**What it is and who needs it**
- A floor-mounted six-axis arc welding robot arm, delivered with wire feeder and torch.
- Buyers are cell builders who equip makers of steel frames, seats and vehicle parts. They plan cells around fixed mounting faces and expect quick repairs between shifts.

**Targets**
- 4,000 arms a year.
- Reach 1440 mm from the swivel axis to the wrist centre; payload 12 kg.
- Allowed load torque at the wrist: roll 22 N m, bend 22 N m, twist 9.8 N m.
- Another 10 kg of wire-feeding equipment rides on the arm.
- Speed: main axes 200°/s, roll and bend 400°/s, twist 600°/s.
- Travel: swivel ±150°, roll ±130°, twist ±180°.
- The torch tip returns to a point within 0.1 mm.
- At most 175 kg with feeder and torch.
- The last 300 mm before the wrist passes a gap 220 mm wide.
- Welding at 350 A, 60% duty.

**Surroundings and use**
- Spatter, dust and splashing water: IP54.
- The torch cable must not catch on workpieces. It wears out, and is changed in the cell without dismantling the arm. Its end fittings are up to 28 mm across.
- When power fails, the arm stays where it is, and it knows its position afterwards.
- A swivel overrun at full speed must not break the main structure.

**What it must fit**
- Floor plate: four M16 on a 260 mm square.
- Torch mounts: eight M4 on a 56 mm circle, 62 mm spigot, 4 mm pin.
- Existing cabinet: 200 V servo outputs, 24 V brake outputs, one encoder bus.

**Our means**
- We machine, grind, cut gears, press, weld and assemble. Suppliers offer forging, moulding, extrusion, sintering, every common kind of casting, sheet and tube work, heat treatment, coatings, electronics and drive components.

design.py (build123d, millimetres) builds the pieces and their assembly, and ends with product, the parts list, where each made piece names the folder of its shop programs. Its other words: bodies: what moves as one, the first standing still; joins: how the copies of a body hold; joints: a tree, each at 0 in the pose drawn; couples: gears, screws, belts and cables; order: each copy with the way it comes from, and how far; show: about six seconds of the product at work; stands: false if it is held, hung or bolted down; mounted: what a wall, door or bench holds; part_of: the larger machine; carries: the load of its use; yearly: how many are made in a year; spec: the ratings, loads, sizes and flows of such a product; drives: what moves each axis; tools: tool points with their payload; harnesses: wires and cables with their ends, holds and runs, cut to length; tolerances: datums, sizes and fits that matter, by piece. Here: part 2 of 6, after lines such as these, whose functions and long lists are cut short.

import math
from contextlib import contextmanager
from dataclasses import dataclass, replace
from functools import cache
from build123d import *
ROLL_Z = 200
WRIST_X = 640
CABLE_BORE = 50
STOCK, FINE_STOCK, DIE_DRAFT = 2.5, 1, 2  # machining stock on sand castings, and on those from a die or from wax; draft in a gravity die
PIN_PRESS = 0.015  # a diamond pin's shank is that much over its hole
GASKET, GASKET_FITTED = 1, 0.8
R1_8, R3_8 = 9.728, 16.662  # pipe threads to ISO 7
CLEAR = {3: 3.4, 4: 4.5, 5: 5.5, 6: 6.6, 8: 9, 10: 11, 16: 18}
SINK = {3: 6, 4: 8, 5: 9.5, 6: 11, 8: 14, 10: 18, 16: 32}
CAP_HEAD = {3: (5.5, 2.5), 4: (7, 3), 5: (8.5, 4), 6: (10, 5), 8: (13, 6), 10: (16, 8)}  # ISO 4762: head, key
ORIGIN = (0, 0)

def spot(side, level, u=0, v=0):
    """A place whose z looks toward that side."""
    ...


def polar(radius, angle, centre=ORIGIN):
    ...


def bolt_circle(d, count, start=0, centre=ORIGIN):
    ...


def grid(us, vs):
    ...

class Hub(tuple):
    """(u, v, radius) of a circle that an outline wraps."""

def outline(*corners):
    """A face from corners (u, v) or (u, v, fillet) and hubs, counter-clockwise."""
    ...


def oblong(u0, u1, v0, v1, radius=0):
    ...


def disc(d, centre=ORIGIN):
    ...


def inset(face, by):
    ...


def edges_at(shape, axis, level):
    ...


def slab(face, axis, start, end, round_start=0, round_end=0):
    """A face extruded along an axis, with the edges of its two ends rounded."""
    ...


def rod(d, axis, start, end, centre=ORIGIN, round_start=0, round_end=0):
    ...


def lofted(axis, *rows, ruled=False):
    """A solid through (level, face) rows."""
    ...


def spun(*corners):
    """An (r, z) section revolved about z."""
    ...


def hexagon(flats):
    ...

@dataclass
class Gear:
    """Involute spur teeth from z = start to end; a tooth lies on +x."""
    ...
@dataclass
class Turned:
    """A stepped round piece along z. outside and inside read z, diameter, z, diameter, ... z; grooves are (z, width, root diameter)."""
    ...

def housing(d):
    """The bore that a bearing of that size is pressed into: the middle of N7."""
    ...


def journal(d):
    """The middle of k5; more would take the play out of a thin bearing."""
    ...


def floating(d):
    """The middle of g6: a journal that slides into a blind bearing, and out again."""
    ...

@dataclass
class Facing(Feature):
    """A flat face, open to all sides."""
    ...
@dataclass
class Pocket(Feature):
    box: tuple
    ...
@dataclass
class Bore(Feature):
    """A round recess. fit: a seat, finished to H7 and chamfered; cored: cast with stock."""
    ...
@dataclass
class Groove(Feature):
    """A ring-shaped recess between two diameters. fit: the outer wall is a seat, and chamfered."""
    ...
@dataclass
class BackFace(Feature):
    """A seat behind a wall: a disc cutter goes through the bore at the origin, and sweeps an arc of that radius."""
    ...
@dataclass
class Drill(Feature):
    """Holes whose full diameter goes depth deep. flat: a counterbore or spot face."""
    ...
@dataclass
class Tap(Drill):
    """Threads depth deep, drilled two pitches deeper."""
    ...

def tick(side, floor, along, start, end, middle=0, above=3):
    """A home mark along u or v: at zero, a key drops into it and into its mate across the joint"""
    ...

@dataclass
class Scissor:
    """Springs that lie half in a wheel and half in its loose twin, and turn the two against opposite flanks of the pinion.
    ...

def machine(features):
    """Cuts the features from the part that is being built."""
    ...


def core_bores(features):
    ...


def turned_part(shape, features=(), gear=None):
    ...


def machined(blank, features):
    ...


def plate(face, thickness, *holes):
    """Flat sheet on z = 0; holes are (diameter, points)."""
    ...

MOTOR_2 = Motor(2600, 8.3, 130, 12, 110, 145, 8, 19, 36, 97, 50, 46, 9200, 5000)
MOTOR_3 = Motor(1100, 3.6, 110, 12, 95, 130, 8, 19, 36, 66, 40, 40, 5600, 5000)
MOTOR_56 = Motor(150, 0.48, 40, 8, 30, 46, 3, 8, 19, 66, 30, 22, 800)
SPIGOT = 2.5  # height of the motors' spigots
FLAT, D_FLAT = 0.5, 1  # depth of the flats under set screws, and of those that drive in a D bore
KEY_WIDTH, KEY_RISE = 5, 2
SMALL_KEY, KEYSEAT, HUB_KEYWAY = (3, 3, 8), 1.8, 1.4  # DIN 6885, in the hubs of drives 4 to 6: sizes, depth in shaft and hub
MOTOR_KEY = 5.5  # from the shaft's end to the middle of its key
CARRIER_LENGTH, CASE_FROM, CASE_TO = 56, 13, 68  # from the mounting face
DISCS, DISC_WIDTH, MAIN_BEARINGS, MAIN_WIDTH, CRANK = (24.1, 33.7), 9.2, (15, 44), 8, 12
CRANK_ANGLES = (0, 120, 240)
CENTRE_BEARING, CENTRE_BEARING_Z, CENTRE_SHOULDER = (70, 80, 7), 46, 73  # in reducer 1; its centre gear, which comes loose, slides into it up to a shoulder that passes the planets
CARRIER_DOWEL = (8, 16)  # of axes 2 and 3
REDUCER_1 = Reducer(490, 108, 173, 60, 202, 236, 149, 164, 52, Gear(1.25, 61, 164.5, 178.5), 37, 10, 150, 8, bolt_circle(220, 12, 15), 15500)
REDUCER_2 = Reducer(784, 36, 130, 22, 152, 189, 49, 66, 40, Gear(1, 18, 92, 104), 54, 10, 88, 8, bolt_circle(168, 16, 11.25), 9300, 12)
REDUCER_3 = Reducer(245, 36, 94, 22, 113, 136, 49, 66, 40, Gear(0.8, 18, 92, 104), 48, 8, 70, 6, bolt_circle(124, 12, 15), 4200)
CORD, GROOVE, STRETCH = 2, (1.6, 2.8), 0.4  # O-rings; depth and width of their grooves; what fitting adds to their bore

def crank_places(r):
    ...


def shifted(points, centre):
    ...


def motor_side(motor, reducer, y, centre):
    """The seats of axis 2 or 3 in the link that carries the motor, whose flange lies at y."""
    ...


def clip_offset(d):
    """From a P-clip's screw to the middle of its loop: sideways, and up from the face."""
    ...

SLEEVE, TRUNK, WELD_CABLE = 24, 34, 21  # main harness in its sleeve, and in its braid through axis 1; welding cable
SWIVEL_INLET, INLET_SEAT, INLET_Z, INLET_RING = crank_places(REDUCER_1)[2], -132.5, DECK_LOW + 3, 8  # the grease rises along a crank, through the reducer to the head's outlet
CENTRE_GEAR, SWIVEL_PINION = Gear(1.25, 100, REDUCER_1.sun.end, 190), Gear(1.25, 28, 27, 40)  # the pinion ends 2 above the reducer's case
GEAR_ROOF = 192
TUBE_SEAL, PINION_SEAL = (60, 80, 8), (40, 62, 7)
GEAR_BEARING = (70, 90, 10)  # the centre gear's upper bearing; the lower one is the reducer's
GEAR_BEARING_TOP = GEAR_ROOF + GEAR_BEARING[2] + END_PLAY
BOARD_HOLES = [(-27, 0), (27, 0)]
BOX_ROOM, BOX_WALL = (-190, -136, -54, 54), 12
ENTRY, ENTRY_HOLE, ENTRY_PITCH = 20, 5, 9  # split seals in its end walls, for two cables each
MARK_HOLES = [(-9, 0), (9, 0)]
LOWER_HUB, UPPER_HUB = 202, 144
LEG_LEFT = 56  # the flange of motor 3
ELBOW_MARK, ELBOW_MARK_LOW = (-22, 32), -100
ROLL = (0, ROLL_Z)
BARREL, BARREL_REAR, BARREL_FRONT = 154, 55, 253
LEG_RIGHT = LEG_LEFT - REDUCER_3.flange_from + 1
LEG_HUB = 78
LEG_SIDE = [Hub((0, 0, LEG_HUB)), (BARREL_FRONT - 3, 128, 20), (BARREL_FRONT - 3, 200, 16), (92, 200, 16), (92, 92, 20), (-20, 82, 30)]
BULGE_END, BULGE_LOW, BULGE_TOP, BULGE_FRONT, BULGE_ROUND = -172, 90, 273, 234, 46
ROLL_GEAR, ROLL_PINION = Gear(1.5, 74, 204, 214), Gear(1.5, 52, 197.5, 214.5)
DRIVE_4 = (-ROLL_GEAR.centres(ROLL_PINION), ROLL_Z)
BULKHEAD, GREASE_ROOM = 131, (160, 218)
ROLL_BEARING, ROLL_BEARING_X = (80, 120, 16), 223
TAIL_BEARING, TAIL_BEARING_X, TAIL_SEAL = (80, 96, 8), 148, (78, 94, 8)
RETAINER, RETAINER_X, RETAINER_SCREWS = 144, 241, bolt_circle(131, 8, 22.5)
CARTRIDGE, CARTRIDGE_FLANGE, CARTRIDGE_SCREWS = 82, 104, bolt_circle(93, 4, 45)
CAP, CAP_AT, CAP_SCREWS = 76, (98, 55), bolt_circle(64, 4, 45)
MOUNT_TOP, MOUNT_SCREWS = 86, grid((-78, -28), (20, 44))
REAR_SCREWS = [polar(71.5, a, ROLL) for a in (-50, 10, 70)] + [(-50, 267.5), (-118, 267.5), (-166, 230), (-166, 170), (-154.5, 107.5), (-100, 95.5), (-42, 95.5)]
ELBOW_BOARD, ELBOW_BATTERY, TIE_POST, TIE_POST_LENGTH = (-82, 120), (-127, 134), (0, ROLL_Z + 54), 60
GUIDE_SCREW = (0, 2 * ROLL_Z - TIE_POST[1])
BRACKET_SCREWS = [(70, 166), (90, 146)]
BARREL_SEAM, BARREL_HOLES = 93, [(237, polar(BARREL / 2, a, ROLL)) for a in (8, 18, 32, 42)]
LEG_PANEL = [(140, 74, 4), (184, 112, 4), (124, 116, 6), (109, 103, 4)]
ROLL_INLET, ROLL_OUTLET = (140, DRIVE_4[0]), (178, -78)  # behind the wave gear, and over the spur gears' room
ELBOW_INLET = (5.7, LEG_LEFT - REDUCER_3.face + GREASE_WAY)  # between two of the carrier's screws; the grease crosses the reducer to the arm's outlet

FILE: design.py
ELBOW_CUTS = [
    Facing("motor face", "+Y", LEG_LEFT, (-95, 150, -80, 104)),
    Bore("reducer face", "-Y", LEG_RIGHT - STOCK - 0.5, LEG_RIGHT, UPPER_HUB + 2),
    *motor_side(MOTOR_3, REDUCER_3, LEG_LEFT, ORIGIN),
    Tap("cap", "+Y", LEG_LEFT, 12, 4, shifted(CAP_SCREWS, CAP_AT)),
    *(Drill("accessory seat", "+Y", round(y) + 4, 7, SINK[3], [(x, z)], flat=True) for x, (y, z) in BARREL_HOLES),
    *(Tap("accessory hole", "+Y", round(y) - 3, 5, 3, [(x, z)]) for x, (y, z) in BARREL_HOLES),
    Facing("bracket face", "-Y", BULGE_END, (BARREL_REAR - 5, BULGE_FRONT, BULGE_LOW, BULGE_TOP)),
    Tap("harness bracket", "-Y", BULGE_END, 14, 6, BRACKET_SCREWS),
    Facing("front", "+X", BARREL_FRONT, (-80, 80, ROLL_Z - 80, ROLL_Z + 80)),
    Bore("retainer room", "+X", BARREL_FRONT, RETAINER_X, RETAINER + 0.5, ROLL, cored=True),
    Bore("crossed roller seat", "+X", RETAINER_X, ROLL_BEARING_X, ROLL_BEARING[1], ROLL, fit=True, cored=True),
    Bore("gear way", "+X", ROLL_BEARING_X, GREASE_ROOM[1] - 1, ROLL_GEAR.tip + 1, ROLL, cored=True, through=True),
    Bore("tail bearing seat", "+X", GREASE_ROOM[0], TAIL_BEARING_X, housing(TAIL_BEARING[1]), ROLL, fit=True, cored=True),
    Bore("tail seal", "+X", TAIL_BEARING_X, TAIL_BEARING_X - TAIL_SEAL[2] - 2, TAIL_SEAL[1], ROLL, fit=True, cored=True),
    Tap("retainer", "+X", RETAINER_X, 12, 5, shifted(RETAINER_SCREWS, ROLL)),
    Facing("rear", "-X", BARREL_REAR, (BULGE_END - 1, 80, BULGE_LOW - 0.5, ROLL_Z + 80)),
    Bore("cartridge face", "-X", BULKHEAD - STOCK - 0.5, BULKHEAD, CARTRIDGE_FLANGE + 2, DRIVE_4),
    Bore("cartridge seat", "-X", BULKHEAD, GREASE_ROOM[0] + 1, CARTRIDGE, DRIVE_4, fit=True, cored=True, through=True),
    Tap("cartridge", "-X", BULKHEAD, 14, 4, shifted(CARTRIDGE_SCREWS, DRIVE_4)),
    Tap("board", "-X", BULKHEAD - STOCK, 7, 3, shifted(BOARD_HOLES, ELBOW_BOARD)),
    Tap("battery clip and coil guide", "-X", BULKHEAD - STOCK, 10, 5, [ELBOW_BATTERY, TIE_POST, GUIDE_SCREW]),
    Tap("rear cover", "-X", BARREL_REAR, 10, 4, REAR_SCREWS),
    Facing("equipment mount", "+Z", MOUNT_TOP, (-95, -10, 0, 62)),
    Tap("equipment mount", "+Z", MOUNT_TOP, 18, 10, MOUNT_SCREWS),
    Tap("top bar", "+Z", 292, 12, 6, [(122, -36), (122, 36)]),
    tick("+Z", ROLL_Z + BARREL / 2 - 2, "u", RETAINER_X + 2, BARREL_FRONT + 2),
    Tap("grease ports", "+Z", BULGE_TOP, 10, R1_8, [ROLL_INLET, ROLL_OUTLET]),
    Drill("grease way in", "+Z", BULGE_TOP - 10, 23, 4.2, [ROLL_INLET]),
    Drill("grease way out", "+Z", BULGE_TOP - 10, 26, 6.8, [ROLL_OUTLET]),
    Tap("home mark", "-Z", ELBOW_MARK_LOW, 7, 3, shifted(MARK_HOLES, ELBOW_MARK)),
    Tap("elbow grease inlet", "-Z", -LEG_HUB, 10, R1_8, [ELBOW_INLET]),
    Drill("elbow grease way", "-Z", 10 - LEG_HUB, 53, 6.8, [ELBOW_INLET]),
]


@cache
def elbow_cores():
    """The dry room behind the bulkhead, the grease room before it, and the hollow of the leg"""
    dry = outline(Hub((*ROLL, 66)), (-40, BULGE_TOP - 11), (BULGE_END + 12, BULGE_TOP - 11, BULGE_ROUND - 11), (BULGE_END + 12, BULGE_LOW + 11, BULGE_ROUND - 11), (-42, BULGE_LOW + 11, 10), (-8, 130, 10))
    grease = outline(Hub((*ROLL, 62)), Hub((*DRIVE_4, 44)))
    leg = outline((84, -8, 8), (208, 114, 6), (116, 114, 8), (66, 54, 10))
    return [slab(dry, "X", BARREL_REAR - STOCK, BULKHEAD - STOCK, 0, 4) + rod(TAIL_SEAL[0] + 5, "X", BULKHEAD - 5, GREASE_ROOM[0], ROLL),
            slab(grease, "X", *GREASE_ROOM, 2, 8),
            slab(leg, "Y", LEG_RIGHT + 9, LEG_LEFT - 9, 5, 5) + rod(CAP - 24, "Y", LEG_LEFT - 16, LEG_LEFT + STOCK, CAP_AT)]


@cache
def elbow_casting():
    rear = BARREL_REAR - STOCK
    with BuildPart() as bulge:  # holds drive 4
        add(slab(outline((rear, BULGE_LOW), (140, BULGE_LOW, 70), (BULGE_FRONT, 132, 52), (BULGE_FRONT, BULGE_TOP, 62), (rear, BULGE_TOP)), "Y", BULGE_END - STOCK, 0))
        fillet([e for e in edges_at(bulge.part, "Y", BULGE_END - STOCK) if e.center().X > rear + 1], BULGE_ROUND)
        add(slab(outline((-36, BULGE_LOW - 1), (1, BULGE_LOW - 1), (1, 118)), "X", rear, BULGE_FRONT), mode=Mode.SUBTRACT)
    with BuildPart() as elbow:
        add(Pos(0, 0, ROLL_Z) * Rot(180, 0, 0) * rod(BARREL, "X", rear, BARREL_FRONT + 30))
        add(slab(outline(*LEG_SIDE), "Y", LEG_RIGHT + 1, LEG_LEFT - 1, 8, 22))
        fillet(elbow.edges(Select.NEW), 12)
        add(slab(oblong(-90, 90, 100, 300), "X", BARREL_FRONT + STOCK, BARREL_FRONT + 40), mode=Mode.SUBTRACT)
        add(bulge.part)
        add(slab(oblong(-67, 67, -67, 67, 24), "Y", LEG_LEFT - 26, LEG_LEFT + STOCK, 6))
        add(rod(UPPER_HUB - 2, "Y", LEG_RIGHT - STOCK, LEG_RIGHT + 6))
        add(rod(CAP + 2, "Y", LEG_LEFT - 16, LEG_LEFT + STOCK, CAP_AT))
        add(slab(oblong(-92, -14, LEG_RIGHT + 0.5, LEG_LEFT - 0.5, 7), "Z", 28, MOUNT_TOP + STOCK, 5))
        add(slab(oblong(113, 131, -46, 46, 8), "Z", 250, 292, 0, 3))
        fillet(elbow.edges(Select.NEW), 5)
        add(slab(oblong(ELBOW_MARK[0] - 17, ELBOW_MARK[0] + 17, ELBOW_MARK[1] - 8, ELBOW_MARK[1] + 8, 5), "Z", ELBOW_MARK_LOW, -60))
        fillet(elbow.edges(Select.NEW), 3)
        add(slab(outline(*LEG_PANEL), "Y", LEG_LEFT - 2.5, LEG_LEFT, 1), mode=Mode.SUBTRACT)
        seam = spot("+X", BARREL_SEAM, *ROLL) * Rot(0, 0, 180) * spun((BARREL / 2 - 1.2, 0), (BARREL / 2 + 0.3, -1.5), (BARREL / 2 + 0.3, 1.5))
        add(seam & slab(oblong(-20, BARREL, ROLL_Z - 30, ROLL_Z + BARREL), "X", rear, BARREL_FRONT), mode=Mode.SUBTRACT)
        for core in elbow_cores():
            add(core, mode=Mode.SUBTRACT)
        core_bores(ELBOW_CUTS)
    return elbow.part


@cache
def make_elbow_housing():
    return machined(elbow_casting(), ELBOW_CUTS)


# ---------------------------------------------------------------- forearm
@dataclass
class Belt:
    """Round-tooth belt of 3 pitch from a wrist motor to axis 5."""
    teeth: int
    width: float
    small: int
    large: int

    @property
    def radii(self):
        return [n * BELT_PITCH / math.tau for n in (self.small, self.large)]

    @property
    def centres(self):
        (r1, r2), c = self.radii, self.teeth * BELT_PITCH / 2
        for _ in range(8):
            a = math.asin((r2 - r1) / c)
            c = (self.teeth * BELT_PITCH - r1 * (math.pi - 2 * a) - r2 * (math.pi + 2 * a)) / (2 * math.cos(a))
        return c

    @property
    def slope(self):
        return math.degrees(math.asin(MOTOR_56_Z / self.centres))

    @property
    def motor(self):
        return WRIST_X - math.sqrt(self.centres ** 2 - MOTOR_56_Z ** 2), MOTOR_56_Z


BELT_PITCH, MOTOR_56_Z = 3, 55
BELT_5, BELT_6 = Belt(201, 6, 24, 36), Belt(263, 8, 18, 60)  # pulleys
BEND = (WRIST_X, 0)
ROOT, ROOT_FRONT = BARREL_FRONT + 2, 274
FORK_INNER, FORK_FLOOR, FORK_FACE, FORK_RIM, FORK_TOP, NOSE = 68, 74, 83, 8, 85, 53
CROTCH, TUNNEL_HALF, TUNNEL_TOP = 428, 55, 28.5
BOSS_FACE, BEND_SEAT, BEND_MARK = 54.5, 62, 45
MOTOR_ROOM = (MOTOR_56_Z - 21.5, MOTOR_56_Z + 21.5)
BASE_SEAT, BASE_SLOTS = 69, [(-28, 0), (28, 0)]  # the wrist motors' bases
# Ten screws all round the root: eight are driven through the tunnel, the top two through plugged holes in the crotch
LOW_SCREWS, SIDE_SCREWS, TOP_SCREWS = ([polar(43, 90 + s * a) for a in angles for s in (1, -1)] for angles in ((90, 118, 159), (62,), (21,)))
ROOT_SCREWS, ROOT_DOWEL = LOW_SCREWS + SIDE_SCREWS + TOP_SCREWS, (0, -44.5)
ROOT_SEAT, ROOT_TOP_SEAT, CROTCH_SEAT, DRIVER_HOLE = ROOT_FRONT - 2, ROOT + 8, CROTCH - 2, 13
ROOT_PILOT, ROLL_BORE, LINER = 78, 72, CABLE_BORE + 4
FORE_BOARD, FORE_BOARD_SEAT, FORE_BATTERY, FORE_BATTERY_SEAT = (322, 10), 65, (400, 19), 71
BEND_CIRCLE, TWIST_CIRCLE = 82, 70
BEND_SCREWS, TWIST_SCREWS = bolt_circle(BEND_CIRCLE, 10, 18), bolt_circle(TWIST_CIRCLE, 6, 40)  # the left heads stand evenly about belt 6, clear of both its spans
BEND_PILOT, BEND_FLANGE, TWIST_PILOT, TWIST_FLANGE = 75, 88, 63, 78
BRIDGE_PLUGS = [(CROTCH + 14, -60), (CROTCH + 14, 60)]


def prong(side):
    """Side view of a prong and its cover; side is 1 on the left, where the nose is blunter."""
    return outline((ROOT + 1, -27, 30), (470, -21, 400), (WRIST_X + NOSE, -65, 46 if side > 0 else 53), (WRIST_X + NOSE, 60, 38 if side > 0 else 56), (425, FORK_TOP, 500), (ROOT + 1, FORK_TOP, 14))


def cover_screws(side):
    """Twelve places on the middle of the rim."""
    rim = inset(prong(side), FORK_RIM / 2 + 0.3).outer_wire()
    near = [(250, 64), (345, 90), (430, 90), (500, 85), (575, 80), (672, 58), (696, -22), (585, -50), (490, -30), (415, -30), (345, -30), (262, -20)]
    return [(round(p.X, 1), round(p.Y, 1)) for p in (rim.distance_to_with_closest_points(Vector(*q))[1] for q in near)]


def wrist_motor_seat(belt, side):
    x, z = belt.motor
    y = BASE_SEAT if side == "+Y" else -BASE_SEAT
    return [Pocket("motor base seat", side, y, (x - 37, x + 37, z - 21, z + 21), 5, FORK_FLOOR - BASE_SEAT + 1),
            Tap("motor base", side, y, 9, 4, shifted(BASE_SLOTS, belt.motor))]


FOREARM_CUTS = [
    Facing("left gasket face", "+Y", FORK_FACE, (ROOT - 3, WRIST_X + NOSE + 1, -60, FORK_TOP + 1)),
    Bore("twist trunnion face", "+Y", FORK_FLOOR + STOCK + 0.5, FORK_FLOOR, TWIST_FLANGE + 4, BEND),
    Bore("twist trunnion seat", "+Y", FORK_FLOOR, FORK_INNER - 1, TWIST_PILOT, BEND, fit=True, cored=True, through=True),
    Tap("twist trunnion", "+Y", FORK_FLOOR, 7.5, 3, shifted([(u, -v) for u, v in TWIST_SCREWS], BEND)),
    *wrist_motor_seat(BELT_6, "+Y"),
    Tap("left cover", "+Y", FORK_FACE, 9, 4, cover_screws(1)),
    Facing("right gasket face", "-Y", -FORK_FACE, (ROOT - 3, WRIST_X + NOSE + 1, -60, FORK_TOP + 1)),
    Bore("bend trunnion face", "-Y", -FORK_FLOOR - 1, -BEND_SEAT, BEND_FLANGE + 1, BEND, cored=True),
    Bore("bend trunnion seat", "-Y", -BEND_SEAT, 1 - BOSS_FACE, BEND_PILOT, BEND, fit=True, cored=True, through=True),
    Tap("bend trunnion", "-Y", -BEND_SEAT, 9, 3, shifted(BEND_SCREWS, BEND)),
    *wrist_motor_seat(BELT_5, "-Y"),
    Pocket("board seat", "-Y", -FORE_BOARD_SEAT, (FORE_BOARD[0] - 36, FORE_BOARD[0] + 36, FORE_BOARD[1] - 18, MOTOR_ROOM[0] + 6), 5, FORK_FLOOR - FORE_BOARD_SEAT + 1),
    Tap("board", "-Y", -FORE_BOARD_SEAT, 6.5, 3, shifted(BOARD_HOLES, FORE_BOARD)),
    Pocket("battery seat", "-Y", -FORE_BATTERY_SEAT, (FORE_BATTERY[0] - 16, FORE_BATTERY[0] + 16, FORE_BATTERY[1] - 26, FORE_BATTERY[1] + 8), 5, FORK_FLOOR - FORE_BATTERY_SEAT + 1),
    Tap("battery clip", "-Y", -FORE_BATTERY_SEAT, 10, 5, [FORE_BATTERY]),
    Tap("right cover", "-Y", -FORK_FACE, 9, 4, cover_screws(-1)),
    Facing("root", "-X", ROOT, (-80, 80, -80, 80)),
    Bore("shaft pilot", "-X", ROOT, ROOT + 4, ROOT_PILOT, fit=True, cored=True),
    Bore("harness room", "-X", ROOT + 4, ROOT_FRONT - 6, ROLL_BORE, cored=True),
    Bore("liner seat", "-X", ROOT_FRONT - 6, ROOT_FRONT + 1, LINER + 0.2, cored=True, through=True),
    Bore("harness way", "-X", ROOT, ROOT_FRONT, 16, (0, 40)),
    Drill("root screws", "-X", ROOT, ROOT_FRONT - ROOT, CLEAR[5], ROOT_SCREWS),
    BackFace("root screw seats", "-X", ROOT_SEAT, LINER - 1, 21.3, (-184, 4)),
    Drill("root dowel", "-X", ROOT, 5.5, 4, [ROOT_DOWEL], reamed=True),
    Drill("side screw seats", "+X", ROOT_SEAT + 7, 7, DRIVER_HOLE, SIDE_SCREWS, flat=True),
    Drill("plug seats", "+X", CROTCH_SEAT + 6, 6, 19, TOP_SCREWS, flat=True),
    Drill("top screw seats", "+X", CROTCH_SEAT, CROTCH_SEAT - ROOT_TOP_SEAT, DRIVER_HOLE, TOP_SCREWS, flat=True),
    Tap("accessory holes", "+Z", FORK_TOP, 12, 5, BRIDGE_PLUGS),
    Drill("accessory hole seats", "+Z", FORK_TOP, 2.5, 11, BRIDGE_PLUGS, flat=True),
    tick("+Z", BARREL / 2 - 2, "u", ROOT - 2, ROOT + 6, above=8),
    tick("+Z", BEND_MARK, "v", -BOSS_FACE - 5.5, 2 - BOSS_FACE, WRIST_X, 6),
]


@cache
def forearm_core():
    """The room of the two wrist motors, with a window for each and two for the harness"""
    (x5, _), (x6, _) = BELT_5.motor, BELT_6.motor
    with BuildPart() as core:
        add(slab(oblong(ROOT + 10, x5 + 24, *MOTOR_ROOM, 3), "Y", -TUNNEL_HALF - 1, TUNNEL_HALF + 1))
        for x0, x1, side in ((x5 - 23, x5 + 23, -1), (ROOT + 11, x5 - 38, -1), (x6 - 23, x6 + 23, 1), (x6 + 38, x5 + 23, 1)):
            add(slab(oblong(x0, x1, *MOTOR_ROOM, 3), "Y", 0, side * (FORK_FLOOR + 3)))
    return core.part


@cache
def forearm_casting():
    wide = FORK_FACE + STOCK
    with BuildPart() as forearm:
        for side in (1, -1):
            add(slab(prong(side), "Y", 0, side * wide))
        add(rod(BARREL - 2, "X", ROOT - STOCK, ROOT + 10))
        add(lofted("X", (ROOT + 10, disc(BARREL - 2)), (ROOT + 40, disc(144, (0, 11))), (ROOT + 110, disc(104, (0, 30)))) & slab(oblong(0, WRIST_X, -wide, wide), "Z", -BARREL, FORK_TOP - 2))  # the root sweeps up under the prongs
        add(slab(outline((-TUNNEL_HALF, -TUNNEL_HALF - 1, 54), (TUNNEL_HALF, -TUNNEL_HALF - 1, 54), (TUNNEL_HALF, TUNNEL_TOP, 12), (-TUNNEL_HALF, TUNNEL_TOP, 12)), "X", ROOT_FRONT, 520, 4), mode=Mode.SUBTRACT)
        add(slab(outline((CROTCH, -FORK_INNER + 8, 52), (560, -FORK_INNER, 300), (720, -FORK_INNER), (720, FORK_INNER), (560, FORK_INNER, 300), (CROTCH, FORK_INNER - 8, 52)), "Z", -80, 100), mode=Mode.SUBTRACT)
        fillet(forearm.edges(Select.NEW), 4)
        add(slab(outline((ROOT + 38, -70), (ROOT + 125, -70), (ROOT + 125, -15), (ROOT + 57, -15)).cut(prong(1)).face(), "Y", -wide, wide), mode=Mode.SUBTRACT)  # the tunnel's lip
        add(rod(2 * NOSE - 6, "Y", -FORK_INNER - 2, -BOSS_FACE, BEND, 0, 2))
        fillet(forearm.edges(Select.NEW), 2)
        for side in (1, -1):  # belt rooms
            add(slab(inset(prong(side), FORK_RIM), "Y", side * FORK_FLOOR, side * wide, 2), mode=Mode.SUBTRACT)
        add(rod(TWIST_FLANGE + 2, "Y", FORK_FLOOR - 1, FORK_FLOOR + STOCK, BEND))
        add(forearm_core(), mode=Mode.SUBTRACT)
        core_bores(FOREARM_CUTS)
    return forearm.part


@cache
def make_forearm():
    return machined(forearm_casting(), FOREARM_CUTS)


COVER_HEIGHT, COVER_WALL, COVER_RIM, COVER_SEAT, COVER_DIMPLE = 8.5, 2.5, 4, 4, (680, 24)


def cover_cuts(side):
    way, points = "+Y" if side > 0 else "-Y", cover_screws(side)
    return [Drill("screw seats", way, side * COVER_HEIGHT, COVER_HEIGHT - COVER_SEAT, 10, points, flat=True), Drill("screw holes", way, side * COVER_SEAT, COVER_SEAT + 0.2, CLEAR[4], points)]


@cache
def cover_forms(side):
    """Outside and hollow of a belt cover, which lies on y = 0."""
    forms = []
    for face, height, taper, radius in ((prong(side), COVER_HEIGHT, 6, 5), (inset(prong(side), COVER_RIM), COVER_HEIGHT - COVER_WALL, 8, 2)):
        with BuildPart() as form:
            add(slab(face, "Y", 0, side * height))
            draft([f for f in form.faces() if abs(f.normal_at().Y) < 0.5], Plane((0, 0, 0), z_dir=(0, side, 0)), taper)
            fillet(edges_at(form.part, "Y", side * height), radius)
        forms.append(form.part)
    boss = spun((0, -1), (7.2, -1), (8.2, COVER_HEIGHT), (0, COVER_HEIGHT))
    if side > 0:
        forms[0] -= spot("+Y", COVER_HEIGHT, *COVER_DIMPLE) * spun((0, -0.8), (4.5, -0.8), (6, 0.5), (0, 0.5))
    return forms[0], forms[1].cut(*(spot("+Y" if side > 0 else "-Y", 0, *p) * boss for p in cover_screws(side)))


def belt_cover(side):
    outside, hollow = cover_forms(side)
    with BuildPart() as cover:
        add(outside)
        add(hollow, mode=Mode.SUBTRACT)
        machine(cover_cuts(side))
    return cover.part


@cache
def make_left_cover():
    return belt_cover(1)


@cache
def make_right_cover():
    return belt_cover(-1)


def cover_gasket(side):
    with BuildSketch() as ring:
        add(prong(side))
        add(inset(prong(side), FORK_RIM + 2.5), mode=Mode.SUBTRACT)
    return plate(ring.sketch, GASKET, (CLEAR[4], cover_screws(side)))


@cache
def make_left_gasket():
    return cover_gasket(1)


@cache
def make_right_gasket():
    return cover_gasket(-1)


# ---------------------------------------------------------------- wrist body
RING_GEAR, TWIST_PINION = Gear(0.8, 105, 45.5, 52.5, -0.3), Gear(0.8, 15, 41, 52.5, 0.3)
RING_TWIN, RING_SPRINGS = replace(RING_GEAR, start=41.5, end=RING_GEAR.start), Scissor(4, 33.5, 22.5, 5, 1, 4, 10.9, 9)  # 76 N each, 10 N m in all
PINION_AT = (RING_GEAR.centres(TWIST_PINION), 0)
WRIST_LEFT, WRIST_RIGHT, WRIST_GAP = FORK_INNER - 1.5, BOSS_FACE - 1.5, CABLE_BORE / 2
DRUM_REAR, DRUM_FACE, GEAR_FLOOR, NOSE_FACE = 28, 53, 41, 71
NOSE_SCREWS = [(-41, -39), (-41, 39), (19, 53), (52, 32), (58, -66), (22, -66)]
NOSE_DOWELS = [(-16, 52), (56, -34)]  # a dowel and a diamond pin
BEND_BEARING, BEND_BEARING_Y, BEND_SEAL = (60, 78, 10), 37, (70, 78, 5)
SIDE_BEARING, SIDE_SEAL, SLEEVE_END = (40, 52, 7), (63, 71, 5), WRIST_LEFT - 6  # the left pivot: its seal lies round its bearing, on a sleeve
HUB_SEAL, HUB_SEAL_X = (55, 63, 5), 34
CUP_FACE, CUP_SCREWS, SPLINE_SCREWS = 36, bolt_circle(24, 8), bolt_circle(62, 12)
CUP_PIN, CUP_PIN_ANGLE = (3, 8), 22.5  # the pilot bearing centres the flexspline, and a diamond pin in one of its two holes clocks it
CUP_DOWELS = bolt_circle(27, 2, CUP_PIN_ANGLE)
BEVEL_FLOOR, PINION_BEARING_X = 31.5, 24
NECK_BEARING, TIP_BEARING = (8, 19, 6), (5, 16, 5)  # of the twist pinion: two behind its teeth, one before them
WRIST_LOW, WRIST_HALF, WRIST_PORT, WRIST_VENT = -76, 61, (41, 30), (46, -12)
LEFT_CHEEK, BEVEL_INLET, BEVEL_BYPASS = 41, (6, 53), (37, 18.5)  # grease goes in under the bevels, and on above them to the ring gear's room and its outlet
CROWN, CROWN_HOLES = (-34, 44), [(44, -27), (44, 37)]  # a flat land on top of the drum
WRIST_SIDE_PORT, WRIST_PAD, WRIST_PAD_HOLES = (WRIST_PORT[0], -55), 62, [(39, 40), (39, 49)]
WRIST_BOX = (-58, 72, WRIST_LOW - 1, 63)


def wrist_plan(stock=0):
    right, left = -WRIST_RIGHT - stock, WRIST_LEFT + stock
    return outline((right, -WRIST_HALF, 40), (8, -WRIST_HALF, 7), (12, WRIST_LOW, 8), (left, WRIST_LOW, 9), (left, WRIST_HALF, 50), (right, WRIST_HALF, 40))


WRIST_CUTS = [
    Facing("nose face", "+X", DRUM_FACE, WRIST_BOX),
    Bore("ring gear room", "+X", DRUM_FACE, GEAR_FLOOR, RING_GEAR.tip + 2.9, cored=True),
    Bore("hub seal", "+X", GEAR_FLOOR, HUB_SEAL_X, HUB_SEAL[1], fit=True),
    Bore("hub room", "+X", HUB_SEAL_X, HUB_SEAL_X - 1.5, HUB_SEAL[0] + 2),
    Bore("pinion room", "+X", DRUM_FACE, GEAR_FLOOR, 21, PINION_AT),
    Bore("pinion bearings", "+X", GEAR_FLOOR, PINION_BEARING_X, housing(NECK_BEARING[1]), PINION_AT, fit=True),
    Drill("pinion way", "+X", PINION_BEARING_X, 6, 15.5, [PINION_AT]),
    Drill("grease bypass", "+X", GEAR_FLOOR, 33, 4.2, [BEVEL_BYPASS]),
    Tap("nose screws", "+X", DRUM_FACE, 10, 4, NOSE_SCREWS),
    Drill("nose dowels", "+X", DRUM_FACE, 5, 4, NOSE_DOWELS, reamed=True),
    Facing("right cheek", "-Y", -WRIST_RIGHT, (-50, DRUM_FACE + 3, -50, 50)),
    Bore("bend bearing and seal", "-Y", -WRIST_RIGHT, -BEND_BEARING_Y, housing(BEND_BEARING[1]), fit=True, cored=True),
    Bore("flexspline face", "-Y", -BEND_BEARING_Y, -CUP_FACE, 72),
    Bore("pilot bearing", "-Y", -CUP_FACE, 3 - CUP_FACE, housing(16), fit=True),
    Bore("pilot bearing relief", "-Y", 3 - CUP_FACE, 4 - CUP_FACE, 12),
    Tap("flexspline", "-Y", -CUP_FACE, CUP_FACE - WRIST_GAP + 2, 5, CUP_SCREWS),  # through holes: their screws are set in thread sealant
    Drill("flexspline pin", "-Y", -CUP_FACE, CUP_PIN[1] / 2, CUP_PIN[0], CUP_DOWELS[:1], reamed=True),
    Facing("left cheek", "+Y", WRIST_LEFT, (-45, DRUM_FACE + 3, WRIST_LOW - 1, 50)),
    Bore("side bearing", "+Y", WRIST_LEFT, WRIST_LEFT - SIDE_BEARING[2], housing(SIDE_BEARING[1]), fit=True, cored=True),
    Bore("side bearing relief", "+Y", WRIST_LEFT - SIDE_BEARING[2], WRIST_LEFT - SIDE_BEARING[2] - 0.5, SIDE_BEARING[1] - 4),
    Groove("side seal", "+Y", WRIST_LEFT, SLEEVE_END - 0.5, SIDE_SEAL[0] - 5, SIDE_SEAL[1], fit=True),
    Bore("bevel room", "+Y", WRIST_LEFT - SIDE_BEARING[2], BEVEL_FLOOR, 45, cored=True),
    Bore("input shaft bearing", "+Y", BEVEL_FLOOR, BEVEL_FLOOR - 4, housing(9), fit=True),
    Bore("input shaft relief", "+Y", BEVEL_FLOOR - 4, BEVEL_FLOOR - 4.5, 7),
    Tap("side grease port", "+Y", WRIST_LEFT, 11, R1_8, [WRIST_SIDE_PORT]),
    Drill("side grease way", "+Y", WRIST_LEFT - 11, WRIST_LEFT - 11 - WRIST_PORT[1], 4.2, [WRIST_SIDE_PORT]),
    Tap("accessory holes", "+Y", WRIST_PAD, 8, 4, WRIST_PAD_HOLES),
    tick("+Z", BEND_MARK, "v", -WRIST_RIGHT - 2, 8 - WRIST_RIGHT),
    Tap("accessory holes", "+Z", WRIST_HALF + 1, 6, 4, CROWN_HOLES),
    Tap("grease port", "-Z", WRIST_LOW, 10, R1_8, [WRIST_PORT]),
    Drill("grease way", "-Z", WRIST_LOW + 10, 38, 6, [WRIST_PORT]),
    Tap("air outlet", "-Z", -WRIST_HALF, 8, 6, [WRIST_VENT]),
    Drill("air way", "-Z", 8 - WRIST_HALF, 13, 4.2, [WRIST_VENT]),
    Tap("bevel inlet", "-Z", -LEFT_CHEEK, 9, 6, [BEVEL_INLET]),
    Drill("bevel grease way", "-Z", 9 - LEFT_CHEEK, 12, 4.2, [BEVEL_INLET]),
]


@cache
def wrist_casting():
    with BuildPart() as wrist:
        add(slab(wrist_plan(STOCK), "X", DRUM_REAR, DRUM_FACE + STOCK, 6))
        add(slab(outline(Hub((0, 0, 47)), (48, -42, 14), (48, 42, 14)), "Y", -WRIST_RIGHT - STOCK, -WRIST_GAP, 0, 13))
        fillet(wrist.edges(Select.NEW), 3)
        add(slab(outline(Hub((0, 0, LEFT_CHEEK)), (48, -38, 8), (48, 34, 8)), "Y", WRIST_LEFT + STOCK, WRIST_GAP, 0, 7))
        add(slab(oblong(*CROWN, 45, WRIST_HALF + 1, 3), "X", 37, DRUM_FACE + STOCK, 2))
        add(slab(outline(*(Hub((*at, 5.5)) for at in WRIST_PAD_HOLES)), "Y", WRIST_GAP + 10, WRIST_PAD, 0, 1))
        add(rod(16, "Y", WRIST_LEFT - 8, WRIST_LEFT + STOCK, (DRUM_REAR + 2, WRIST_LOW + 4), 2), mode=Mode.SUBTRACT)  # recess in the lobe's corner
        add(spot("+X", 0) * spun((0, 10), (WRIST_GAP - 2, 10), (WRIST_GAP + 1, 24), (WRIST_GAP + 1, 60), (0, 60)), mode=Mode.SUBTRACT)
        core_bores(WRIST_CUTS)
    return wrist.part


@cache
def make_wrist_body():
    return machined(wrist_casting(), WRIST_CUTS)


# ---------------------------------------------------------------- standard parts
@cache
def make_screw(d, length):
    """ISO 4762."""
    (head, key), tip = CAP_HEAD[d], min(0.12 * d, 0.6)
    with BuildPart() as screw:
        add(spun((0, -length), (d / 2 - tip, -length), (d / 2, tip - length), (d / 2, 0), (head / 2, 0), (head / 2, 0.9 * d), (head / 2 - 0.09 * d, d), (0, d)))
        add(slab(hexagon(key), "Z", 0.45 * d, d), mode=Mode.SUBTRACT)
    return screw.part


@cache
def make_headless(d, length, key):
    """Set screw or taper plug, from z = 0 down."""
    with BuildPart() as screw:
        revolve(Turned((-length, d, 0), lead=0.35).section(), Axis.Z)
        add(slab(hexagon(key), "Z", -0.45 * length, 0), mode=Mode.SUBTRACT)
    return screw.part


@cache
def make_ring(bore, outside, width):
    return turned_part(Turned((0, outside, width), (0, bore, width) if bore else (), lead=0.3))


def make_inner_ring(bore, outside, width):
    return make_ring(bore, bore + (outside - bore) / 3, width)


@cache
def make_outer_ring(bore, outside, width):
    """With its rolling elements and shields, which lie a little below the faces."""
    r, step = bore / 2, (outside - bore) / 6
    with BuildPart() as ring:
        add(make_ring(outside - 2 * step, outside, width))
        add(spun((r + step + 0.05, 0.4), (r + 2.2 * step, 0.4), (r + 2.2 * step, width - 0.4), (r + step + 0.05, width - 0.4)))
    return ring.part


def ball_row(bore, outside, width, play=0):
    return Pos(0, 0, width / 2) * Solid.make_torus((bore + outside) / 4, (outside - bore) / 8 + play)


@cache
def make_outer_race(bore, outside, width):
    """Of a deep groove bearing with one sliding ring, which only the balls keep in place. Their row is drawn as one"""
    with BuildPart() as ring:
        add(make_outer_ring(bore, outside, width))
        add(ball_row(bore, outside, width))
    return ring.part


@cache
def make_inner_race(bore, outside, width):
    with BuildPart() as ring:
        add(make_inner_ring(bore, outside, width))
        add(ball_row(bore, outside, width, 0.05), mode=Mode.SUBTRACT)
    return ring.part


@cache
def make_seal(bore, outside, width):
    """DIN 3760: the air side lies on z = 0."""
    r, room = bore / 2, (outside - bore) / 2
    section = [(0.93, 0), (1, 0.1), (1, 0.9), (0.93, 1), (0.74, 1), (0.74, 0.28), (0.36, 0.28), (0.42, 0.92), (0.22, 0.95), (0, 0.72), (0.18, 0.28), (0.2, 0)]
    with BuildPart() as seal:
        add(spun(*[(r + a * room, b * width) for a, b in section]))
    return seal.part


@cache
def make_o_ring(bore):
    with BuildPart() as ring:
        Torus((bore + STRETCH + CORD) / 2, CORD / 2)
    return ring.part


def o_ring_groove(root, z):
    return Pos(0, 0, z - GROOVE[1] / 2) * spun((root / 2, 0), (root / 2 + GROOVE[0], 0), (root / 2 + GROOVE[0], GROOVE[1]), (root / 2, GROOVE[1]))


@cache
def make_circlip(root, lug, back, width):
    """DIN 471: it thins toward its two lugs."""
    r = root / 2
    with BuildPart() as clip:
        with BuildSketch():
            add([disc(root + 1.6 * back, (0.2 * back, 0)), oblong(-r - lug, -r / 2, -1.2 * lug, 1.2 * lug)])
            Circle(r + lug, mode=Mode.INTERSECT)
            add([disc(root), oblong(-2 * r, 0, -0.4 * lug, 0.4 * lug), *(disc(0.4 * lug, (-r - 0.45 * lug, s * 0.8 * lug)) for s in (1, -1))], mode=Mode.SUBTRACT)
        extrude(amount=width)
    return clip.part


@cache
def make_spring_pin(d, length):
    with BuildPart() as pin:
        add(tube(d, 0.6 * d, 0, length))
        add(slab(oblong(0, d, -0.05 * d, 0.05 * d), "Z", 0, length), mode=Mode.SUBTRACT)
    return pin.part


@cache
def make_diamond_pin(d, length):
    """A round shank that is pressed in, and a g6 head that is relieved along x and bears on two lands."""
    r, head, half, waist = (d + PIN_PRESS) / 2, floating(d) / 2, length / 2, d / 5
    with BuildPart() as pin:
        add(spun((0, 0), (r - 0.3, 0), (r, 0.3), (r, half), (head, half), (head, length - 0.3), (head - 0.3, length), (0, length)))
        with BuildSketch(Plane.XY.offset(half)) as relief:
            Rectangle(3 * d, 3 * d)
            add(outline((waist, 0), (0, d), (-waist, 0), (0, -d)), mode=Mode.SUBTRACT)
        extrude(relief.sketch, half, mode=Mode.SUBTRACT)
    return pin.part


ROLL_KEY = (6, 4, 18)


@cache
def make_key(width, height, length):
    """DIN 6885, form A, lying along y."""
    with BuildPart() as key:
        with BuildSketch():
            SlotOverall(length, width, rotation=90)
        extrude(amount=height)
    return key.part


def keyseat(d, z):
    """Opposite the set screw, which only locates the hub."""
    width, _, length = SMALL_KEY
    return Pocket("keyseat", "-X", KEYSEAT - d / 2, (-width / 2, width / 2, z - length / 2, z + length / 2), width / 2 - 0.01, KEYSEAT + 0.2)


def hub_keyway(d, start, end):
    return slab(oblong(-d / 2 - HUB_KEYWAY, 0, -SMALL_KEY[0] / 2, SMALL_KEY[0] / 2), "Z", start, end)


def tube(outside, bore, start, end):
    with BuildPart() as piece:
        with BuildSketch(Plane.XY.offset(start)):
            Circle(outside / 2)
            Circle(bore / 2, mode=Mode.SUBTRACT)
        extrude(amount=end - start)
    return piece.part


@cache
def make_washer(bore, outside, thickness):
    return tube(outside, bore, 0, thickness)

@cache
def make_snap_ring(root, back, width):
    with BuildPart() as ring:
        add(tube(root + 2 * back, root, 0, width))
        add(slab(oblong(-root, 0, -back, back), "Z", 0, width), mode=Mode.SUBTRACT)
    return ring.part


GROMMETS = {"Main": (SLEEVE, 36), "Lead": (ENTRY_HOLE, 17)}  # in the elbow cover: bore, seat
GROMMET_PLACES = [("Main", (-138, 134)), ("Lead", (14, 150)), ("Lead", (-24, 140))]
GROMMET_LIP, V_RING = 1.5, (10, 9)  # the V-ring adds so much to the liner's diameter, and is so wide


@cache
def make_ribbed_grommet(sizes, shank, height):
    """Its collar stands on z = 0; its ribs grip the seat."""
    bore, seat, collar = (d / 2 for d in sizes)
    ribs = [corner for z in range(-shank, -3, 4) for corner in ((seat - 0.2, z), (seat + 0.4, z + 2.5), (seat - 0.2, z + 3))]
    with BuildPart() as grommet:
        add(spun((bore, -shank, 1), *ribs, (seat - 0.2, 0), (collar, 0), (collar, height, 1), (bore, height, 3.5)))
    return grommet.part


@cache
def make_grommet(name):
    (bore, seat), lip = GROMMETS[name], GROMMET_LIP
    return turned_part(Turned((-lip, seat + 2 * lip, 0, seat + 0.4, PANEL, seat + 2 * lip, PANEL + lip), (-lip, bore, PANEL + lip)))


@cache
def make_entry_seal():
    """Square split grommet, its cables along y; the gasket squeezes it into its notch."""
    half, top, wall = ENTRY / 2 + 1, ENTRY / 2 + 0.2, BOX_WALL / 2
    with BuildPart() as entry:
        add(slab(oblong(-half, half, -half, top), "Y", -wall - 1, wall + 1))
        add([slab(oblong(-half - 2, half + 2, -half, top), "Y", s * (wall + 0.5), s * (wall + 2)) for s in (1, -1)])
        add([rod(ENTRY_HOLE, "Y", -BOX_WALL, BOX_WALL, (s * ENTRY_PITCH / 2, 0)) for s in (1, -1)], mode=Mode.SUBTRACT)
    return entry.part


@cache
def make_v_ring():
    """Its lip bears on z = 0."""
    r, (height, width) = LINER / 2 - 0.6, (V_RING[0] / 2, V_RING[1])
    with BuildPart() as ring:
        add(spun((r, width), (r, 2.5), (r + height - 0.6, -0.2), (r + height, 0.5), (r + 1.5, 3.5), (r + height, 3.5), (r + height, width, 0.5)))
    return ring.part


@cache
def make_blanking_plug(hole):
    return turned_part(Turned((-8, hole + 0.8, 0, hole + 4, 1.5)), [Drill("hollow", "-Z", -8, 7, hole - 5, [ORIGIN], flat=True)])


CLIP_TAB = 2


@cache
def make_clip(d):
    """Rubber-lined P-clip, DIN 3016: its screw at the origin, its loop along x."""
    (aside, up), width, screw = clip_offset(d), 15 if d > 22 else 12, 6 if d > 22 else 5
    with BuildPart() as clip:
        with BuildSketch(Plane.YZ):
            add(oblong(-width / 2, aside, 0, CLIP_TAB))
            with Locations((aside, up)):
                Circle(up - 0.1)
                Circle(d / 2, mode=Mode.SUBTRACT)
        extrude(amount=width / 2, both=True)
        Cylinder(CLEAR[screw] / 2, 3 * CLIP_TAB, mode=Mode.SUBTRACT)
    return clip.part


# ---------------------------------------------------------------- servo motors
def octagon(width, corner):
    a, b = width / 2, width / 2 - corner
    return outline(*[(u, v, corner / 4) for u, v in ((a, -b), (a, b), (b, a), (-b, a), (-a, b), (-a, -b), (-b, -a), (b, -a))])


def power_socket(m):
    """The place of its mouth."""
    if m is MOTOR_56:
        return spot("-Z", -m.length - 3, 0, 5)
    return spot("+X", m.flange / 2 + 8, 0, 18 - m.frame)


def encoder_socket(m):
    if m is MOTOR_56:
        return spot("-Z", -m.length - 3, 0, -5.5)
    return spot("+X", min(0.33 * m.flange + 12, 49), 0, -m.frame - m.brake - 0.4 * m.encoder)


def shroud(place, width, height):
    """Adds the socket of a crimp housing to the part that is being built."""
    add(place * slab(oblong(-width / 2 - 1, width / 2 + 1, -height / 2 - 1, height / 2 + 1), "Z", -9, 0))
    add(place * slab(oblong(-width / 2, width / 2, -height / 2, height / 2), "Z", -6.2, 0), mode=Mode.SUBTRACT)


def screw_heads(d, level, points):
    """Adds the heads of a motor's own screws to the part that is being built."""
    head, key = CAP_HEAD[d]
    add([rod(head, "Z", level + d, level - d, p, 0, 0.4) for p in points])
    add([slab(Pos(*p) * hexagon(key), "Z", level - d / 2, level - d) for p in points], mode=Mode.SUBTRACT)


def motor_taps(m):
    return [Tap("flange", "+Z", 0, m.plate, m.screw, m.holes)] if m is MOTOR_56 else []


def rotor_taps(m):
    return [Tap("shaft end", "+Z", m.reach, 14, 6, [ORIGIN])] if m.shaft > 10 else []


@cache
def make_stator(m):
    half, large = m.flange / 2, m.flange > 60
    with BuildPart() as stator:
        add(slab(octagon(m.flange, 0.09 * m.flange), "Z", 0, -m.plate))
        add(rod(m.spigot, "Z", 0, SPIGOT))
        add(slab(octagon(m.flange - 4 * large, 0.34 * m.flange if m.flange > 40 else 5), "Z", -m.plate, -m.frame))
        if large:
            for turn in (90, 180, 270):  # cooling ribs
                add([Rot(0, 0, turn) * slab(oblong(half - 3, half, v - 1.5, v + 1.5), "Z", -m.plate, 10 - m.frame) for v in (-12, -4, 4, 12)])
            add([power_socket(m) * slab(oblong(-15, 15, -15, 15, 3), "Z", -12, -6), power_socket(m) * rod(23 if m is MOTOR_2 else 17, "Z", -8, 0)])
        elif m is not MOTOR_56:
            shroud(power_socket(m), 10.2, 7.2)
        if m is MOTOR_2:
            add(slab(oblong(-21, 21, 14 - m.frame, -m.plate - 12, 4), "Y", 3 - half, -half - 6, 0, 2))  # raised land on top
        add(spun((0, SPIGOT), (m.shaft / 2 + 0.05, SPIGOT), (m.shaft / 2 + 0.05, -m.plate), (0.26 * m.flange, -m.plate), (0.26 * m.flange, 4 - m.frame),
                 (m.shaft / 2 + 0.05, 4 - m.frame), (m.shaft / 2 + 0.05, -m.frame), (0, -m.frame)), mode=Mode.SUBTRACT)
        machine(motor_taps(m) or [Drill("flange", "+Z", 0, m.plate, CLEAR[m.screw], m.holes, flat=True)])
    return stator.part


@cache
def make_rotor(m):
    """Shaft with magnets, brake disc and code disc."""
    brake, code = -m.frame - m.brake / 3, -m.frame - m.brake - 8
    with BuildPart() as rotor:
        revolve(Turned((code - 2, 0.34 * m.flange, code, m.shaft, brake - 4, 0.6 * m.flange, brake, m.shaft, 6 - m.frame, 0.52 * m.flange - 1, -m.plate - 2, m.shaft, m.reach)).section(), Axis.Z)
        if m.shaft > 10:
            add(slab(oblong(-KEY_WIDTH / 2, KEY_WIDTH / 2, m.reach - 22, m.reach - 6, 2.4), "X", 0, m.shaft / 2 + KEY_RISE))
        else:
            add(slab(oblong(m.shaft / 2 - FLAT, m.shaft, -5, 5), "Z", m.reach - 12, m.reach), mode=Mode.SUBTRACT)
            machine([keyseat(m.shaft, m.reach - MOTOR_KEY)])
        machine(rotor_taps(m))
    return rotor.part


@cache
def make_brake(m):
    front, rear, r = -m.frame, -m.frame - m.brake, m.flange / 2
    with BuildPart() as brake:
        if m.flange > 60:
            add(rod(m.flange - 12, "Z", front, rear, ORIGIN, 0, 6))
            fin = slab(outline((r - 9, rear + 6), (r - 5, rear + 6), (r, rear + 14), (r, front - 6), (r - 9, front - 6)), "Y", -1.5, 1.5)
            add([Rot(0, 0, 15 * k + 7.5) * fin for k in range(24)])
            screw_heads(4, rear, bolt_circle(0.8 * m.flange, 4, 45))
        else:
            add(slab(octagon(m.flange, 0.34 * m.flange if m.flange > 40 else 8), "Z", front, rear))
        gap = front - m.brake / 3 - 4.3
        add(spun((0, front), (0.31 * m.flange, front), (0.31 * m.flange, gap), (m.shaft / 2 + 1, gap), (m.shaft / 2 + 1, rear), (0, rear)), mode=Mode.SUBTRACT)
    return brake.part


@cache
def make_encoder(m):
    front, wide = -m.frame - m.brake, m.flange * (0.72 if m.flange > 60 else 0.9)
    with BuildPart() as encoder:
        add(lofted("Z", (front, octagon(wide, 0.3 * wide)), (front - 0.7 * m.encoder, octagon(0.9 * wide, 0.27 * wide)), (-m.length, octagon(0.7 * wide, 0.2 * wide)), ruled=True))
        if m is MOTOR_56:
            shroud(power_socket(m), 10.2, 7.2)
            shroud(encoder_socket(m), 14, 4.8)
        else:
            add(encoder_socket(m) * rod(12, "Z", -20, 0))
        if m.flange > 60:
            corners, seat = bolt_circle(0.8 * wide, 4, 45), front - 0.65 * m.encoder
            add([rod(SINK[4], "Z", seat, -m.length, p) for p in corners], mode=Mode.SUBTRACT)
            screw_heads(3, seat, corners)
        add(rod(0.4 * m.flange, "Z", front, front - 12), mode=Mode.SUBTRACT)
    return encoder.part


# ---------------------------------------------------------------- cycloidal reducers; the lobes and pins aren't drawn
def post_places(r):
    return [polar(r.sun.centres(r.planet) + 2, a + 60) for a in CRANK_ANGLES]


def carrier_taps(r):
    return Tap("carrier", "-Z", r.face, 19, r.carrier_screw, r.carrier_holes)


def case_holes(r):
    depth = r.flange_to - r.flange_from
    if r is REDUCER_1:
        return Drill("case", "+Z", r.flange_to, depth, CLEAR[r.case_screw], r.case_holes, flat=True)
    return Tap("case", "+Z", r.flange_to, depth, r.case_screw, r.case_holes)


REDUCERS = {1: REDUCER_1, 2: REDUCER_2, 3: REDUCER_3}


@cache
def make_case(axis):
    r = REDUCERS[axis]
    low, high = r.face + CASE_FROM, r.face + CASE_TO
    skirt = (low, r.body) if r.flange_from > low else ()
    with BuildPart() as case:
        revolve(Turned((*skirt, r.flange_from, r.flange, r.flange_to, r.body, high), (low, r.carrier + 1, high)).section(), Axis.Z)
        add(o_ring_groove(r.body - 2 * GROOVE[0], r.flange_to + 5), mode=Mode.SUBTRACT)
        machine([case_holes(r)])
    return case.part


@cache
def make_carrier(axis):
    r, z = REDUCERS[axis], REDUCERS[axis].face
    with BuildPart() as carrier:
        revolve(Turned((z, r.carrier, z + MAIN_BEARINGS[0], r.carrier - 12, z + DISCS[0])).section(), Axis.Z)
        revolve(Turned((z + MAIN_BEARINGS[1] - 1, r.carrier - 12, z + MAIN_BEARINGS[1] + MAIN_WIDTH, r.carrier, z + CARRIER_LENGTH)).section(), Axis.Z)
        add([rod(16, "Z", z + DISCS[0] - 2, z + MAIN_BEARINGS[1], at) for at in post_places(r)])
        add([rod(CRANK + 0.1, "Z", z + 14, z + CARRIER_LENGTH, at) for at in crank_places(r)], mode=Mode.SUBTRACT)
        add(rod(r.bore, "Z", z, z + CARRIER_LENGTH), mode=Mode.SUBTRACT)
        if axis == 1:
            (_, outside, width), seat = CENTRE_BEARING, z + CENTRE_BEARING_Z
            add([rod(CENTRE_SHOULDER + 1, "Z", seat - 0.5, z + CARRIER_LENGTH), rod(outside, "Z", seat, seat + width), o_ring_groove(r.bore, z + 6), rod(6, "Z", z, z + 15, SWIVEL_INLET)], mode=Mode.SUBTRACT)
        else:
            add([rod(36, "Z", z, z + 9), o_ring_groove(r.carrier - 2 * GROOVE[0], z + 6)], mode=Mode.SUBTRACT)
            machine([Drill("dowel", "-Z", z, CARRIER_DOWEL[1] / 2, CARRIER_DOWEL[0], [r.dowel], reamed=True)])
        machine([carrier_taps(r)])
    return carrier.part


@cache
def make_main_bearing(axis):
    r = REDUCERS[axis]
    return turned_part(Turned((0.05, r.carrier + 1, MAIN_WIDTH - 0.05), (0.05, r.carrier - 11.9, MAIN_WIDTH - 0.05), lead=1.5))


@cache
def make_cycloid_disc(axis):
    r = REDUCERS[axis]
    return plate(disc(r.carrier + 0.6), DISC_WIDTH, (r.bore + 2, [ORIGIN]), (19, post_places(r)), (CRANK + 8.1, crank_places(r)))


@cache
def make_crank(axis):
    """Crankshaft with its planet gear."""
    r = REDUCERS[axis]
    with BuildPart() as crank:
        revolve(Turned((r.face + 14.1, CRANK, r.face + DISCS[0] + 0.1, CRANK + 8, r.face + DISCS[1] + DISC_WIDTH - 0.1, CRANK, r.planet.end)).section(), Axis.Z)
        add(r.planet.solid())
    return crank.part


@cache
def make_centre_gear():
    """Its shoulder rests on the inner ring of the reducer's bearing, and its foot stays clear of the carrier."""
    seat = REDUCER_1.face + CENTRE_BEARING_Z
    foot = (seat + 1, floating(CENTRE_BEARING[0]), seat + CENTRE_BEARING[2], CENTRE_SHOULDER)
    with BuildPart() as gear:
        add([CENTRE_GEAR.solid(), REDUCER_1.sun.solid()])
        revolve(Turned((*foot, CENTRE_GEAR.start, GEAR_BEARING[0] + 6, GEAR_ROOF, journal(GEAR_BEARING[0]), GEAR_ROOF + GEAR_BEARING[2])).section(), Axis.Z)
        add(rod(TUBE_SEAL[0] + 3, "Z", REDUCER_1.face, GEAR_BEARING_TOP), mode=Mode.SUBTRACT)
    return gear.part


# ---------------------------------------------------------------- strain wave set 20, 50 to 1: the flexspline's output face lies on z = 0
WAVE_RATIO, SPLINE, SPLINE_SEAT, SPLINE_WIDTH, CUP, CUP_BOSS, WAVE_HUB, WAVE_BORE = 50, 70, 21.3, 7.5, 50.4, 4.8, 33.5, 9
WAVE_SET_SCREW = Tap("set screw", "+X", 10.5, 7, 3, [(0, WAVE_HUB - 2.4)])


@cache
def make_circular_spline():
    top = SPLINE_SEAT + SPLINE_WIDTH
    return turned_part(Turned((SPLINE_SEAT, SPLINE, top), (SPLINE_SEAT, CUP + 0.5, top)), [Drill("screws", "+Z", top, SPLINE_WIDTH, 3.5, SPLINE_SCREWS)])


@cache
def make_flexspline():
    r, top = CUP / 2, SPLINE_SEAT + SPLINE_WIDTH
    return machined(spun((8, 0), (16, 0), (16, 1.2), (r, 1.2, 2.5), (r, top), (r - 0.9, top), (r - 0.9, 2, 1.7), (16, 2), (16, CUP_BOSS), (8, CUP_BOSS)),
                    [Drill("screws", "+Z", CUP_BOSS, CUP_BOSS, CLEAR[5], CUP_SCREWS), Drill("dowels", "+Z", CUP_BOSS, CUP_BOSS, 3, CUP_DOWELS)])


@cache
def make_wave_generator():
    with BuildPart() as generator:
        revolve(Turned((SPLINE_SEAT, CUP - 2, SPLINE_SEAT + SPLINE_WIDTH - 0.3, 21, WAVE_HUB), (SPLINE_SEAT, WAVE_BORE, WAVE_HUB)).section(), Axis.Z)
        add(hub_keyway(WAVE_BORE, SPLINE_SEAT, WAVE_HUB), mode=Mode.SUBTRACT)
        machine([WAVE_SET_SCREW])
    return generator.part


# ---------------------------------------------------------------- belts, pulleys and bevel gears
BELT_Y, BELT_BACK, BELT_LAND, BELT_TOOTH = 82.5, 0.8, 0.38, 1.1
PULLEY_FACE, PULLEY_BORE = 9, 8


@cache
def make_belt(axis):
    """The large pulley turns about the origin, the small one lies on +x."""
    belt = BELT_5 if axis == 5 else BELT_6
    (r1, r2), c = belt.radii, belt.centres
    a = math.asin((r2 - r1) / c)
    wrap, run = r2 * (math.pi / 2 + a), c * math.cos(a)

    def at(s, h):
        if s < wrap:
            return -(r2 + h) * math.cos(s / r2), (r2 + h) * math.sin(s / r2)
        if s < wrap + run:
            return (r2 + h) * math.sin(a) + (s - wrap) * math.cos(a), (r2 + h) * math.cos(a) - (s - wrap) * math.sin(a)
        t = a + (s - wrap - run) / r1
        return c + (r1 + h) * math.sin(t), (r1 + h) * math.cos(t)

    tooth = [(-0.95, 0), (-0.45, BELT_TOOTH), (0.45, BELT_TOOTH), (0.95, 0)]
    upper = [at(k * BELT_PITCH + u, -BELT_LAND - h) for k in range(belt.teeth // 2 + 1) for u, h in tooth][2:]
    with BuildPart() as loop:
        with BuildSketch():
            add(outline(Hub((0, 0, r2 + BELT_BACK)), Hub((c, 0, r1 + BELT_BACK))))
            add(Face(Wire.make_polygon([(x, -y) for x, y in upper] + upper[::-1])), mode=Mode.SUBTRACT)
        extrude(amount=belt.width / 2, both=True)
    return loop.part


def d_bore(start, end, d=PULLEY_BORE):
    return slab(disc(d).cut(oblong(PULLEY_BORE / 2 - D_FLAT, PULLEY_BORE, -PULLEY_BORE, PULLEY_BORE)).face(), "Z", start, end)


def pulley_flat(teeth):
    """The large pulley of axis 6 is driven by a D bore, the others by a key."""
    return D_FLAT if teeth == BELT_6.large else FLAT


def pulley_tap(teeth):
    r = teeth * BELT_PITCH / math.tau
    return Tap("set screw", "+X", r, r - PULLEY_BORE / 2 + pulley_flat(teeth), 3, [ORIGIN])


@cache
def make_pulley(teeth, phase):
    """The small ones have flanges; a groove lies at the angle phase."""
    r, half = teeth * BELT_PITCH / math.tau - BELT_LAND, PULLEY_FACE / 2
    groove = [(-1.1, 0), (-0.65, 1.28), (0.65, 1.28), (1.1, 0)]
    with BuildPart() as pulley:
        extrude(Face(Wire.make_polygon([polar(r - h, phase + 360 * k / teeth + math.degrees(u / r)) for k in range(teeth) for u, h in groove])), half, both=True)
        if teeth < 30:
            add([rod(2 * r + 4, "Z", s * half, s * (half + 1)) for s in (1, -1)])
        add([d_bore(-2 * half, 2 * half), rod(PULLEY_BORE, "Z", -2 * half, -half if pulley_flat(teeth) == D_FLAT else 2 * half)], mode=Mode.SUBTRACT)
        if pulley_flat(teeth) == FLAT:
            add(hub_keyway(PULLEY_BORE, -2 * half, 2 * half), mode=Mode.SUBTRACT)
        machine([pulley_tap(teeth)])
    return pulley.part


BEVEL_TEETH, BEVEL_MODULE, BEVEL_WIDTH = (20, 30), 1, 5.5
BEVEL_PLAY, BEVEL_SHIM = 0.03, (8.1, 10.5, 0.3)  # a shim behind each hub is chosen to give this play, one minute of arc at the flange
SHAFT_BEARING, SHAFT_BEARING_Y, SHAFT_SEAL, SHAFT_SEAL_Y = (8, 16, 5), 66, (8, 14, 4), 75.5  # of both input shafts; the seal keeps the belt dry
BEVEL_ENDS = {20: SHAFT_BEARING_Y - PINION_AT[0] - BEVEL_SHIM[2], 30: PINION_BEARING_X - BEVEL_SHIM[2]}
BEVEL_SET_SCREW = 16
BEVEL_PRESS_BORE = PULLEY_BORE - 0.02  # R7


def bevel_taps(teeth):
    """The small one is pressed on instead."""
    return [Tap("set screw", "+X", 7.5, 4.5, 3, [(0, BEVEL_SET_SCREW)])] if teeth == BEVEL_TEETH[1] else []


@cache
def make_bevel(teeth, phase):
    """The cone's apex lies at the origin, the hub toward +z; a tooth lies at the angle phase."""
    mate = sum(BEVEL_TEETH) - teeth
    r, cone, end = BEVEL_MODULE * teeth / 2, math.atan2(teeth, mate), BEVEL_ENDS[teeth]
    height, inner = BEVEL_MODULE * mate / 2, 1 - BEVEL_WIDTH * math.sin(cone) / r
    spur, back = Gear(BEVEL_MODULE, teeth / math.cos(cone), 0, 0, backlash=BEVEL_PLAY / 2), r / math.cos(cone)  # the back cone, unrolled
    flank = [(h, (back + h) * math.radians(spur.half(back + h))) for h in (-1.25, -0.5, 0, 0.5, 0.95)]  # above the pitch cone, half the tooth's thickness
    heel = []
    for k in range(teeth):
        for h, half in [(h, -w) for h, w in flank] + flank[::-1]:
            radius = r + h * math.cos(cone)
            heel.append(Vector(*polar(radius, phase + 360 * k / teeth + math.degrees(half / radius)), height - h * math.sin(cone)))
    rims = [Wire.make_polygon([p * (z / p.Z) for p in heel]) for z in (height * inner - 2, height + 2)]
    tip, root = [(r + h * math.cos(cone), height - h * math.sin(cone)) for h in (1.3, -1.6)]
    blank = spun((0, root[1] * inner), (root[0] * inner, root[1] * inner), (tip[0] * inner, tip[1] * inner), tip, root, (0, root[1]))
    with BuildPart() as gear:
        add(Solid.make_loft(rims, True) & blank)
        revolve(Turned((height, 15, min(end - 0.8, BEVEL_SET_SCREW + 3.5), 10.5, end), lead=0.2).section(), Axis.Z)
        add([d_bore(0, end, PULLEY_BORE if bevel_taps(teeth) else BEVEL_PRESS_BORE), rod(PULLEY_BORE, "Z", end - 1, end)], mode=Mode.SUBTRACT)
        machine(bevel_taps(teeth))
    return gear.part


# ---------------------------------------------------------------- connectors
SUPPLY_AT, WELD_SOCKET_AT, GAS_IN_AT, EARTH_AT = (0, 36), (-42, 88), (54, 90), (28, 107)  # y, z on the connector plate
SUPPLY_HALF, SUPPLY_WINDOW, SUPPLY_SCREWS = 60, (113, 35), grid((-65, 65), (-16, 16))  # size 24 B bulkhead housing
WELD_SHELL, WELD_SHANK, WELD_PIN, WELD_KEY, WELD_DEPTH = 43, 30, 13, (4, 2.5), 26  # EN 60974-12 socket 70-95; its key's width and height
PANEL, BACK_PLATE, TAPPED_PLATE = 3, 4, 6  # covers; the connector plate; what clips are screwed to
BULKHEAD_THREAD = 11


@cache
def make_supply_socket():
    a = SUPPLY_HALF
    with BuildPart() as socket:
        add(plate(oblong(-a - 10, a + 10, -22, 22, 4), 4, (CLEAR[4], SUPPLY_SCREWS)))
        add(slab(oblong(-a, a, -21.5, 21.5, 5), "Z", 4, 28))
        add(slab(oblong(4 - a, a - 4, -17, 17, 2), "Z", -8, 0))
        add(slab(oblong(4.5 - a, a - 4.5, -17, 17, 2), "Z", 14, 28), mode=Mode.SUBTRACT)
    return socket.part
